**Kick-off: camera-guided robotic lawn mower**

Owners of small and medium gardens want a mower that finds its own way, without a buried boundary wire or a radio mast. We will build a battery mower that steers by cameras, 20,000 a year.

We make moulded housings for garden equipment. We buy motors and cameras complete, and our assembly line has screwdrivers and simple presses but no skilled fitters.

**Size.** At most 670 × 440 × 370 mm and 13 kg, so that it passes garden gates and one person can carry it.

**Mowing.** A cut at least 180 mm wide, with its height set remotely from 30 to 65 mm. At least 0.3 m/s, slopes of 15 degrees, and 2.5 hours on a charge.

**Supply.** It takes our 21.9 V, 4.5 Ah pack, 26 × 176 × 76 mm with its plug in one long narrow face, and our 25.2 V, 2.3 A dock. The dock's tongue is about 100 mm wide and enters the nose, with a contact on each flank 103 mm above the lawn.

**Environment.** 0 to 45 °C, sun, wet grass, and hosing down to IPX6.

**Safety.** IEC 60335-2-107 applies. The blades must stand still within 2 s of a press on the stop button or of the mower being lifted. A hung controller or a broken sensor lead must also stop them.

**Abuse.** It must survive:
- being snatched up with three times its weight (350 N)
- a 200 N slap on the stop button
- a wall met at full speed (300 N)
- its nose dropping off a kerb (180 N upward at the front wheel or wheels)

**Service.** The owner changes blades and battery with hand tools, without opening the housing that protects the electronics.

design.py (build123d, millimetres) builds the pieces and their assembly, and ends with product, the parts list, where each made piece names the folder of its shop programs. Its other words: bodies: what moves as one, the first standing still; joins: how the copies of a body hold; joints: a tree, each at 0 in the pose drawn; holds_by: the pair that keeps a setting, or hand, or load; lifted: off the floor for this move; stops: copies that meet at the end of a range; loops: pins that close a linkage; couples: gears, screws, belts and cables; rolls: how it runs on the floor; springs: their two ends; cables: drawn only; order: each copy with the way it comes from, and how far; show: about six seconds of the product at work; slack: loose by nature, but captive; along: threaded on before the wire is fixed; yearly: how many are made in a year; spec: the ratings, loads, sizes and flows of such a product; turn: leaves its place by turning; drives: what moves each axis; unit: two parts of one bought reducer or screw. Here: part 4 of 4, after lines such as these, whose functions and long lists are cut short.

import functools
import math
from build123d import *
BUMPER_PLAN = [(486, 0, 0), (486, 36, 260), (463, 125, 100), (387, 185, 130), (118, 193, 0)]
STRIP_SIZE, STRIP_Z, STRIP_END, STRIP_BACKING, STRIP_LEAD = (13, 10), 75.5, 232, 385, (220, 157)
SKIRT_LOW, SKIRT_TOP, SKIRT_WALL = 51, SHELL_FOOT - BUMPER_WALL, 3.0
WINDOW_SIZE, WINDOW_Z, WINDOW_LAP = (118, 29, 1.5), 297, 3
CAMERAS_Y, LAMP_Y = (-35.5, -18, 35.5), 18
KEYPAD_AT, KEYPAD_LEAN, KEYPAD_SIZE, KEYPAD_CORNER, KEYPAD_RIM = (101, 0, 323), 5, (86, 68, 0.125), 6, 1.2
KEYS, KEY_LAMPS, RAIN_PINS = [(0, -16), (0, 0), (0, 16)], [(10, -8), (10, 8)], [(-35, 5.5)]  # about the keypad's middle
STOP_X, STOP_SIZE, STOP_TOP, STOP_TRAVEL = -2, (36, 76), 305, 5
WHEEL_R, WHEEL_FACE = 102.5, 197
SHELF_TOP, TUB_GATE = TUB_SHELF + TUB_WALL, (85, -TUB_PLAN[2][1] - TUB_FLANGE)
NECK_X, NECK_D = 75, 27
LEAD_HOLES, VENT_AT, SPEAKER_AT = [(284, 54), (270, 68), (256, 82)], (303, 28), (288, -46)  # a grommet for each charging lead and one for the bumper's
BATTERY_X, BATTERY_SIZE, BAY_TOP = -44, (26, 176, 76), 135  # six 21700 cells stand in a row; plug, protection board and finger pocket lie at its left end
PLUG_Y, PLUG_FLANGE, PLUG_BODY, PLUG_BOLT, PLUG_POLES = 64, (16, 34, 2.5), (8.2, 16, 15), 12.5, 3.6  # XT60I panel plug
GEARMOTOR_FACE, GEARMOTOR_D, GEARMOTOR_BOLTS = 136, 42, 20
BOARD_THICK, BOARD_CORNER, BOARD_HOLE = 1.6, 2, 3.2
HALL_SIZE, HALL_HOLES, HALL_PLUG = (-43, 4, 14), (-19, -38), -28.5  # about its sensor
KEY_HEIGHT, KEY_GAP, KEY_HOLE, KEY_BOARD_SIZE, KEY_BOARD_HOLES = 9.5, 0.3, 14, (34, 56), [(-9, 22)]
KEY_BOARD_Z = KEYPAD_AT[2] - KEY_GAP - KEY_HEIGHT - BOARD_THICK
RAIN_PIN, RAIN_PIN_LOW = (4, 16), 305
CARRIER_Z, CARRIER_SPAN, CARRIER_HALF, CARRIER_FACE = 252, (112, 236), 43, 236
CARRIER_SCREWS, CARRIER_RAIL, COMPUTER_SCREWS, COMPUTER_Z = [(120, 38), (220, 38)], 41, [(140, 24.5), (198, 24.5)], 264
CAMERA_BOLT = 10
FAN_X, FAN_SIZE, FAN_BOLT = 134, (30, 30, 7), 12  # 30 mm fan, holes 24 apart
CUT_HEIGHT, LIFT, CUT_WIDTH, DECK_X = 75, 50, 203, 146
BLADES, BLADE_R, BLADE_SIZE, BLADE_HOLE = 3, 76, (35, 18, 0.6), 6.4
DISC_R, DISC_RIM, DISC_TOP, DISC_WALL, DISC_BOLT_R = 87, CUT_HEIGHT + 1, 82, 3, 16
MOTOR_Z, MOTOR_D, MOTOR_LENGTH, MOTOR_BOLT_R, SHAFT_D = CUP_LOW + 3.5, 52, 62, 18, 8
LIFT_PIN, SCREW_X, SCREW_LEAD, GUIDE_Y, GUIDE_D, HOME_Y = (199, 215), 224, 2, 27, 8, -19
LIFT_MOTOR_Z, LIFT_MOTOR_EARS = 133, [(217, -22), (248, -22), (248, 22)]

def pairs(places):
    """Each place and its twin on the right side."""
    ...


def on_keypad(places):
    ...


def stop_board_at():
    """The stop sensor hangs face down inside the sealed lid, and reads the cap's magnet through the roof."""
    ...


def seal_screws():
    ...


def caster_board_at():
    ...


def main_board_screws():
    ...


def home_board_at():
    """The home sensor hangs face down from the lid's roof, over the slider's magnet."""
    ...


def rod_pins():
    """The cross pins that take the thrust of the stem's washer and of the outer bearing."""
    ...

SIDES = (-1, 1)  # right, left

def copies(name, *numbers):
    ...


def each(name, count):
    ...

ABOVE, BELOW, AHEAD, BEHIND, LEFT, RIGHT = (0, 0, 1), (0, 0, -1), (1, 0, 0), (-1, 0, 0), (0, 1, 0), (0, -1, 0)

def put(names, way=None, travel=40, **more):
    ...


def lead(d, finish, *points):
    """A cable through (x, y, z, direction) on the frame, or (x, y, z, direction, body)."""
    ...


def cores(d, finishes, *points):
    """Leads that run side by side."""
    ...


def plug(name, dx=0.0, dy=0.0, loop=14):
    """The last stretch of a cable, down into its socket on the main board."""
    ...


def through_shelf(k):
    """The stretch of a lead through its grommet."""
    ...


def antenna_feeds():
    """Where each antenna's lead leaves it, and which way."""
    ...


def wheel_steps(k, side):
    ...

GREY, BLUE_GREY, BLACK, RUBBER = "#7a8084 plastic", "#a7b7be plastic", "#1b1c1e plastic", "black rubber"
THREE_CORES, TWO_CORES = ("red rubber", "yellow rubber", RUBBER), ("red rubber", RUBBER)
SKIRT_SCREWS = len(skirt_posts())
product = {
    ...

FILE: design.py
    # Rails: the pack gives 21.9 V (25.2 full) through its panel plug, a 10 A fuse and the main switch, a P-channel FET that the keypad's power key latches on and off.
    #   Off, it leaves motors, controller and computer dead. Behind it a step-down converter makes 5 V 3 A, and a regulator 3.3 V 0.3 A from that.
    # Charging: the dock's charger (25.2 V, 2.3 A) feeds the two contacts, a 5 A fuse, a diode, a FET and a shunt. The controller reads current and the pack's thermistor,
    #   and opens the FET when the pack is full, too cold or too hot.
    # Drive motors (0.9 A, chopped at 1.4 A) and blade motor (2 A, chopped at 2.5 A): one 8 A MCT8316Z each, a shunt that the controller reads, and an 8-core cable for phases and Hall sensors.
    # Lift motor (0.3 A): a DRV8871, a 6-core cable with its encoder. Speaker: a PAM8302A, two leads. Bumper strip: a 2-core cable, watched through its end resistor.
    # Stop, caster and home sensors: linear Hall boards inside the sealed tub, three leads each.
    # The stop cap, a dropped caster, a broken or shorted lead of either, or a hung controller clears a latch, which shorts the windings of wheels and blade (at rest in 1.5 s)
    #   and stops the lift. Only the start key sets it again. A lift by the handle is found by the inertial sensor and the wheels' currents.
    # Computer: 5 V 2 A and a serial link through the neck; it feeds cameras, lamp, fan and antennas. Keypad and rain pins: a 7-core cable through the neck to the main board.
    # Both are plugged into the main board before the lid goes on, and hang out of its neck; the lid's two sensors and the keypad have loops to be plugged with.
    "cables": [
        *(lead(d, colour, (BATTERY_X, PLUG_Y + k * PLUG_POLES, BAY_TOP - 3 - PLUG_BODY[2], ABOVE), (BATTERY_X, PLUG_Y + k * PLUG_POLES, BAY_TOP - 3, ABOVE), (BATTERY_X - 9, PLUG_Y + k * PLUG_POLES, 141.5, BEHIND),
               (-65, 59 + 4 * k, 153, ABOVE), (-65, 48 + 4 * k, 166, (0, -0.6, 0.8)), (-55, 40 + 4 * k, 174, AHEAD), *plug("battery", 0, 4 * k, 16))
          for k, d, colour in ((1, 2.4, "red rubber"), (0, 1.2, "white rubber"), (-1, 2.4, RUBBER))),  # drawn on through the plug's poles to the pack
        *(lead(4, RUBBER, (-10, side * (GEARMOTOR_FACE - 112), WHEEL_R + 6, (0, -side, 0)), (-10, side * 9, 123, ABOVE), (-10, side * 24, 137, (0, side, 0)), (-10, side * 95, 137, (0, side, 0)),
               (-10, side * 109, 151, ABOVE), (-10, side * 109, 160, ABOVE), (-10, side * 95, 174, (0, -side, 0)), *plug(name)) for side, name in ((1, "left drive"), (-1, "right drive"))),
        lead(4, RUBBER, (DECK_X + 11, 13, MOTOR_Z + MOTOR_LENGTH, ABOVE, "deck"), (DECK_X + 11, 13, 198, ABOVE, "deck"), (DECK_X + 22, 26, 214, (0.64, 0.77, 0), "deck"), (DECK_X + 30, 36, 214, (0.64, 0.77, 0), "deck"),
             (150, 88, 185, BEHIND), (60, 81, 176, BEHIND), (36, 81, 176, BEHIND), *plug("blade")),
        lead(3, RUBBER, (SCREW_X + 67, -10.5, LIFT_MOTOR_Z + 10, RIGHT), (SCREW_X + 67, -30, 147, RIGHT), (255, -78, 150, BEHIND), (120, -88, 150, BEHIND), (34, -81, 172, BEHIND), *plug("lift")),
        lead(2, "red rubber", (423.5, 43, 101.5, LEFT), (423, 66, 104, LEFT), (405, 84, 108, BEHIND), (312, 84, 106, BEHIND), (284, 76, 104, (-0.8, -0.6, 0)), *through_shelf(1),
             (250, 72, 142, BEHIND), (110, 72, 150, BEHIND), (40, 72, 184, BEHIND), (-26, 72, 184, BEHIND), *plug("charge", 0, 2)),
        lead(2, RUBBER, (423.5, -43, 101.5, LEFT), (425, -20, 110, LEFT), (425, 62, 110, LEFT), (405, 82, 112, BEHIND), (326, 82, 110, BEHIND), (298, 64, 104, (-0.8, -0.6, 0)), *through_shelf(0),
             (255, 66, 146, BEHIND), (110, 68, 150, BEHIND), (40, 68, 184, BEHIND), (-26, 68, 184, BEHIND), *plug("charge", 0, -2)),
        lead(4, RUBBER, (STRIP_END, STRIP_LEAD[1] + 24, STRIP_Z, BEHIND), (STRIP_LEAD[0], STRIP_LEAD[1] + 12, STRIP_Z, RIGHT), (*STRIP_LEAD, STRIP_Z + 12, ABOVE), (228, 140, 102, (0.5, -0.87, 0)),
             (249, 96, 102, (0.45, -0.9, 0)), *through_shelf(2), (238, 82, 146, BEHIND), (110, 80, 141, BEHIND), (76, 62, 208, (-0.3, -0.6, 0.7)), (44, -20, 200, RIGHT), *plug("bumper", loop=30)),
        lead(6, "grey rubber", (127, 0, COMPUTER_Z + 5, BEHIND), (98, -2, COMPUTER_Z + 5, BEHIND), (NECK_X, -3, 246, BELOW), (NECK_X, -3, 236, BELOW), *plug("head", loop=34)),
        lead(4, "grey rubber", (KEYPAD_AT[0] + KEY_BOARD_SIZE[0] / 2, 0, KEY_BOARD_Z + 3, AHEAD), (180, 22, 312, AHEAD), (194, 24, 298, BELOW), (180, 26, 284, BEHIND), (98, 12, 282, BEHIND),
             (NECK_X, 5, 256, BELOW), (NECK_X, 5, 232, BELOW), *plug("keypad", loop=30)),
        *cores(1, THREE_CORES, (caster_board_at().X + HALL_PLUG, 0, caster_board_at().Z + BOARD_THICK, ABOVE), (320, 8, 182, (-0.7, 0.7, 0)), (260, 58, 160, BEHIND), (110, 64, 156, BEHIND), (62, 60, 178, BEHIND), (43, 40, 176, RIGHT), *plug("caster")),
        *cores(1, THREE_CORES, (SCREW_X, HOME_Y + HALL_PLUG, home_board_at().origin.Z - BOARD_THICK, BELOW), (205, -64, 204, BEHIND), (110, -66, 204, BEHIND), (-20, -58, 212, BEHIND), (-32, -54, 200, BELOW),
               (-20, -48, 188, AHEAD), (24, -28, 186, AHEAD), *plug("home")),
        *cores(1, THREE_CORES, (STOP_X - HALL_PLUG, 0, stop_board_at().origin.Z - BOARD_THICK, BELOW), (12, -2, 212, BEHIND), (-24, -8, 210, BEHIND), (-38, -12, 194, BELOW), (-24, -18, 178, AHEAD),
               (26, -36, 176, AHEAD), *plug("stop")),
        *(lead(1, "white rubber", (x, y, RAIN_PIN_LOW, BELOW), (x + 5, y / 2, RAIN_PIN_LOW - 6, AHEAD), (x + 10, y / 4, RAIN_PIN_LOW + 4, ABOVE),
               (KEYPAD_AT[0] - KEY_BOARD_SIZE[0] / 2, y / 10, KEY_BOARD_Z + 3, AHEAD)) for x, y in on_keypad(pairs(RAIN_PINS))),
        *cores(1.2, TWO_CORES, (*SPEAKER_AT, SHELF_TOP + 17, ABOVE), (265, -66, 156, BEHIND), (110, -76, 160, BEHIND), (40, -64, 182, BEHIND), (-22, -40, 178, BEHIND), *plug("speaker")),
        *(core for y, end, finishes in zip((*CAMERAS_Y, LAMP_Y), (-18, -6, 18, 6), (*3 * [4 * ["grey rubber"]], TWO_CORES))
          for core in cores(0.8, finishes, (CARRIER_FACE + 4, y, WINDOW_Z + CAMERA_BOLT + 3, ABOVE), (234, y, 316, BEHIND), (224, y, 306, BELOW), (207, end, 280, BELOW), (207, end, COMPUTER_Z + 5, BELOW))),
        *cores(0.8, TWO_CORES, (FAN_X - FAN_SIZE[0] / 2, -9, CARRIER_Z - 4, BEHIND), (107, -9, 258, ABOVE), (118, -9, COMPUTER_Z + 5, AHEAD), (127, -9, COMPUTER_Z + 5, AHEAD)),
        *(lead(1.2, RUBBER, (*start, way), (*(start + way * 12), way), (*loop, AHEAD), (*socket, COMPUTER_Z + 14, BELOW), (*socket, COMPUTER_Z + 4.5, BELOW))
          for (start, way), loop, socket in zip(antenna_feeds(), ((160, -36, 304), (160, 40, 296), (150, -10, 300)), ((178, -12), (178, 12), (170, -6)))),
    ],
    "order": [
        put("Tub-1"), put("Caster bush-1", BELOW, 30), put(["Caster bush-2", "Guide rod-1", "Vent-1", "Speaker gasket-1"], ABOVE, 60), put(each("Tub grommet", len(LEAD_HOLES)), ABOVE, 30),
        *(step for k, side in enumerate(SIDES, 1) for step in (put(f"Gearmotor seal-{k}", (0, side, 0), 20), put([f"Gearmotor-{k}", f"Axle-{k}"], (0, side, 0), 130),
                                                             put(copies("Gearmotor screw", *range(4 * k - 3, 4 * k + 1)), (0, side, 0), 30))),
        put(["Lift motor-1", "Lead screw-1"], ABOVE, 120), put(each("Lift motor screw", 3), ABOVE, 120),
        {"group": "slider", "steps": [put("Slider-1"), put("Magnet-1", ABOVE, 10)]}, put("@slider", ABOVE), put("Lift nut-1", ABOVE, 30), put(each("Nut screw", 2), ABOVE, 30),
        {"group": "deck", "steps": [
            put("Motor cup-1"), put("Motor seal-1", ABOVE, 130), put(["Blade motor-1", "Blade shaft-1"], ABOVE, 160), put(each("Motor screw", 4), BELOW), put("Hub-1", BELOW, 30),
            put("Hub washer-1", BELOW, 10), put("Hub screw-1", BELOW, 20), put("Set screw-1", AHEAD, 50),
            put(each("Arm", 2), BEHIND, 70), put("Bracket-1", BEHIND, 50), put(each("Pivot pin", 4), LEFT, 120), put(each("Clip", 4), BEHIND, 12)]},
        put("@deck", ABOVE, 170), put(each("Bracket screw", 4), ABOVE, 110), put("Lift pin-1", LEFT, 60), put("Lift clip-1", ABOVE, 20),
        put("Bellows-1", BELOW, 80), put("Bellows ring-1", BELOW, 80), put(each("Ring screw", 6), BELOW, 80),
        {"group": "guard", "steps": [put("Guard-1"), put("Guard skid-1", BELOW, 20)]}, put("@guard", BELOW, 60), put(each("Guard screw", 4), BELOW, 60),
        {"group": "skirt", "steps": [
            put("Skirt-1"), put("Bumper strip-1", AHEAD, 270), put("Bumper-1", AHEAD, 380),
            {"group": "socket", "steps": [put("Charging socket-1"), put(each("Contact", 2), AHEAD, 45), put(each("Contact screw", 2), AHEAD, 45), put(each("Contact nut", 2), BEHIND, 12)]},
            put("@socket", ABOVE, 60), put(each("Socket screw", 2), ABOVE, 60)]},
        put("@skirt", BELOW, 150), put(copies("Skirt screw", *range(9, 15)), BELOW, 130),
        {"group": "caster", "steps": [
            put("Caster arm-1"), put("Cross pin-1", tuple(rod_pins()[0].z_dir * -1), 20), put("Cross pin-2", BELOW, 20), put("Thrust washer-1", ABOVE, 60),
            {"group": "caster hub", "steps": [put("Caster hub-1"), put(["Bearing outer ring-2", "Bearing inner ring-2"], LEFT, 30), put("Bearing spacer-1", RIGHT),
                                              put(["Bearing outer ring-1", "Bearing inner ring-1"], RIGHT, 20)]},
            put("@caster hub", RIGHT, 60), put("Caster washer-1", RIGHT, 10), put("Caster screw-1", RIGHT, 20), put("Caster cover-1", RIGHT, 30), put(each("Caster cover screw", 4), RIGHT, 50)]},
        put("Caster spring-1", BELOW, 80), put("@caster", BELOW, 120), put("Caster magnet-1", ABOVE, 20), put("Stem seal-1", ABOVE), put("Stem cap-1", ABOVE),
        put("Battery plug-1", BELOW, 140), put(each("Plug screw", 2), BELOW, 140),
        put(["Hall board-1", "Speaker-1", "Main board-1"], ABOVE, 110), put([*each("Hall board screw", 2), *each("Speaker screw", 2), *each("Main board screw", len(main_board_screws()))], ABOVE, 110),
        put("Main seal-1", ABOVE, 110),
        {"group": "lid", "steps": [put("Lid-1"), put(copies("Hall board", 2, 3), BELOW, 100), put([*each("Home board screw", 2), *each("Stop board screw", 2)], BELOW, 100)]},
        put("@lid", ABOVE, 110), put(each("Lid screw", len(seal_screws())), BELOW, 140),
        put(["Left insert-1", "Right insert-1"], ABOVE, 110), put(each("Insert screw", 4), ABOVE, 100),
        put("Shell-1", ABOVE, 190), put(each("Skirt screw", 8), BELOW, 120),
        {"group": "handle", "steps": [put("Handle-1"), put("Handle cover-1", BELOW), put(each("Grip screw", 4), BELOW)]},
        put("@handle", ABOVE, 50), put(each("Handle screw", 4), ABOVE, 60),
        {"group": "bonnet", "steps": [put("Bonnet frame-1"), put("Bonnet-1", ABOVE, 170)]},
        put("@bonnet", ABOVE, 180), put(copies("Skirt screw", SKIRT_SCREWS - 1, SKIRT_SCREWS), BELOW, 150), put(["Neck seal-1", *each("Head screw seal", 6)], ABOVE, 70),
        put("Head base-1", ABOVE, 70), put(each("Head screw", 6), ABOVE, 80),
        {"group": "carrier", "steps": [put("Camera carrier-1"), put([*each("Camera", 3), "Lamp-1"], AHEAD, 20), put(each("Camera screw", 8), BEHIND, 130),
                                       put("Fan-1", BELOW, 20), put(each("Fan screw", 2), BELOW, 20),
                                       put("Thermal pad-1", ABOVE, 60), put("Computer-1", ABOVE, 60), put(each("Computer screw", 4), ABOVE, 60)]},
        put("@carrier", ABOVE, 70), put([*each("Carrier screw", 4), "Head seal-1", *each("Head top screw seal", 4), "Stop spring-1"], ABOVE, 80),
        {"group": "stop cap", "steps": [put("Stop cap-1"), put("Stop magnet-1", BELOW, 10)]}, put("@stop cap", ABOVE, 70),
        {"group": "head top", "steps": [
            put("Head top-1"), put("Window-1", AHEAD, 10), put(each("Rain pin", 2), ABOVE, 30), put("Keypad-1", ABOVE, 15),
            *(put(name, path=[list(way * 10), list(way * 10 + Vector(BELOW) * 60)]) for name, (_, way) in zip(each("Antenna", 3), antenna_feeds())),
            put("Keypad board-1", BELOW, 60), put(each("Keypad board screw", 2), BELOW, 60)]},
        put("@head top", ABOVE, 60), put(each("Head top screw", 4), ABOVE, 80), put("Hood-1", ABOVE, 70), put(copies("Hood screw", 1, 2), AHEAD), put(copies("Hood screw", 3, 4), BEHIND),
        {"group": "disc", "steps": [put("Disc-1"), put(each("Disc insert", BLADES), ABOVE, 10), put(each("Blade", BLADES), BELOW, 10), put(each("Blade screw", BLADES), BELOW, 15)]},
        put("@disc", BELOW, 90, turn={"at": [DECK_X, 0, DISC_TOP], "axis": ABOVE, "angle": 180 / BLADES}), put(each("Disc screw", 3), BELOW, 90),
        *(step for k, side in enumerate(SIDES, 1) for step in wheel_steps(k, side)),
        put("Battery-1", BELOW, 140),
        {"group": "hatch", "steps": [put("Hatch-1"), put(["Hatch seal-1", "Battery pad-1"], ABOVE, 15)]}, put("@hatch", BELOW, 70), put(each("Hatch screw", 6), BELOW, 70),
    ],
    "show": [
        {"move": {"lift": -LIFT}, "seconds": 1.5},
        {"move": {"disc": 720}, "seconds": 0.7},
        {"move": {"roll": 600, "disc": 3600}, "seconds": 2.5, "steady": True},
        {"move": {"stop": -STOP_TRAVEL}, "seconds": 0.3},
        {"move": {"stop": 0, "lift": 0}, "seconds": 1.3},
    ],
    "spec": {"size": [602, 394, 331], "grams": 11800, "volts": 21.9, "watts": 39, "ip": 6, "run_hours": 2.5,
             # Three times its weight on the handle, a slap on the stop cap, a wall met at full speed, a drop onto the caster, a blocked wheel
             "loads": [{"on": "Handle-1", "newtons": 350, "way": [-0.8, 0, 0.6], "at": [-98, 0, 288]}, {"on": "Stop cap-1", "newtons": 200, "way": BELOW},
                       {"on": "Skirt-1", "newtons": 300, "way": BEHIND, "at": [BUMPER_PLAN[0][0] - 9, 0, SKIRT_TOP - 1]}, {"on": "Caster hub-1", "newtons": 180, "way": ABOVE},
                       {"joint": "right drive", "newton_metres": 4.5}]},
}
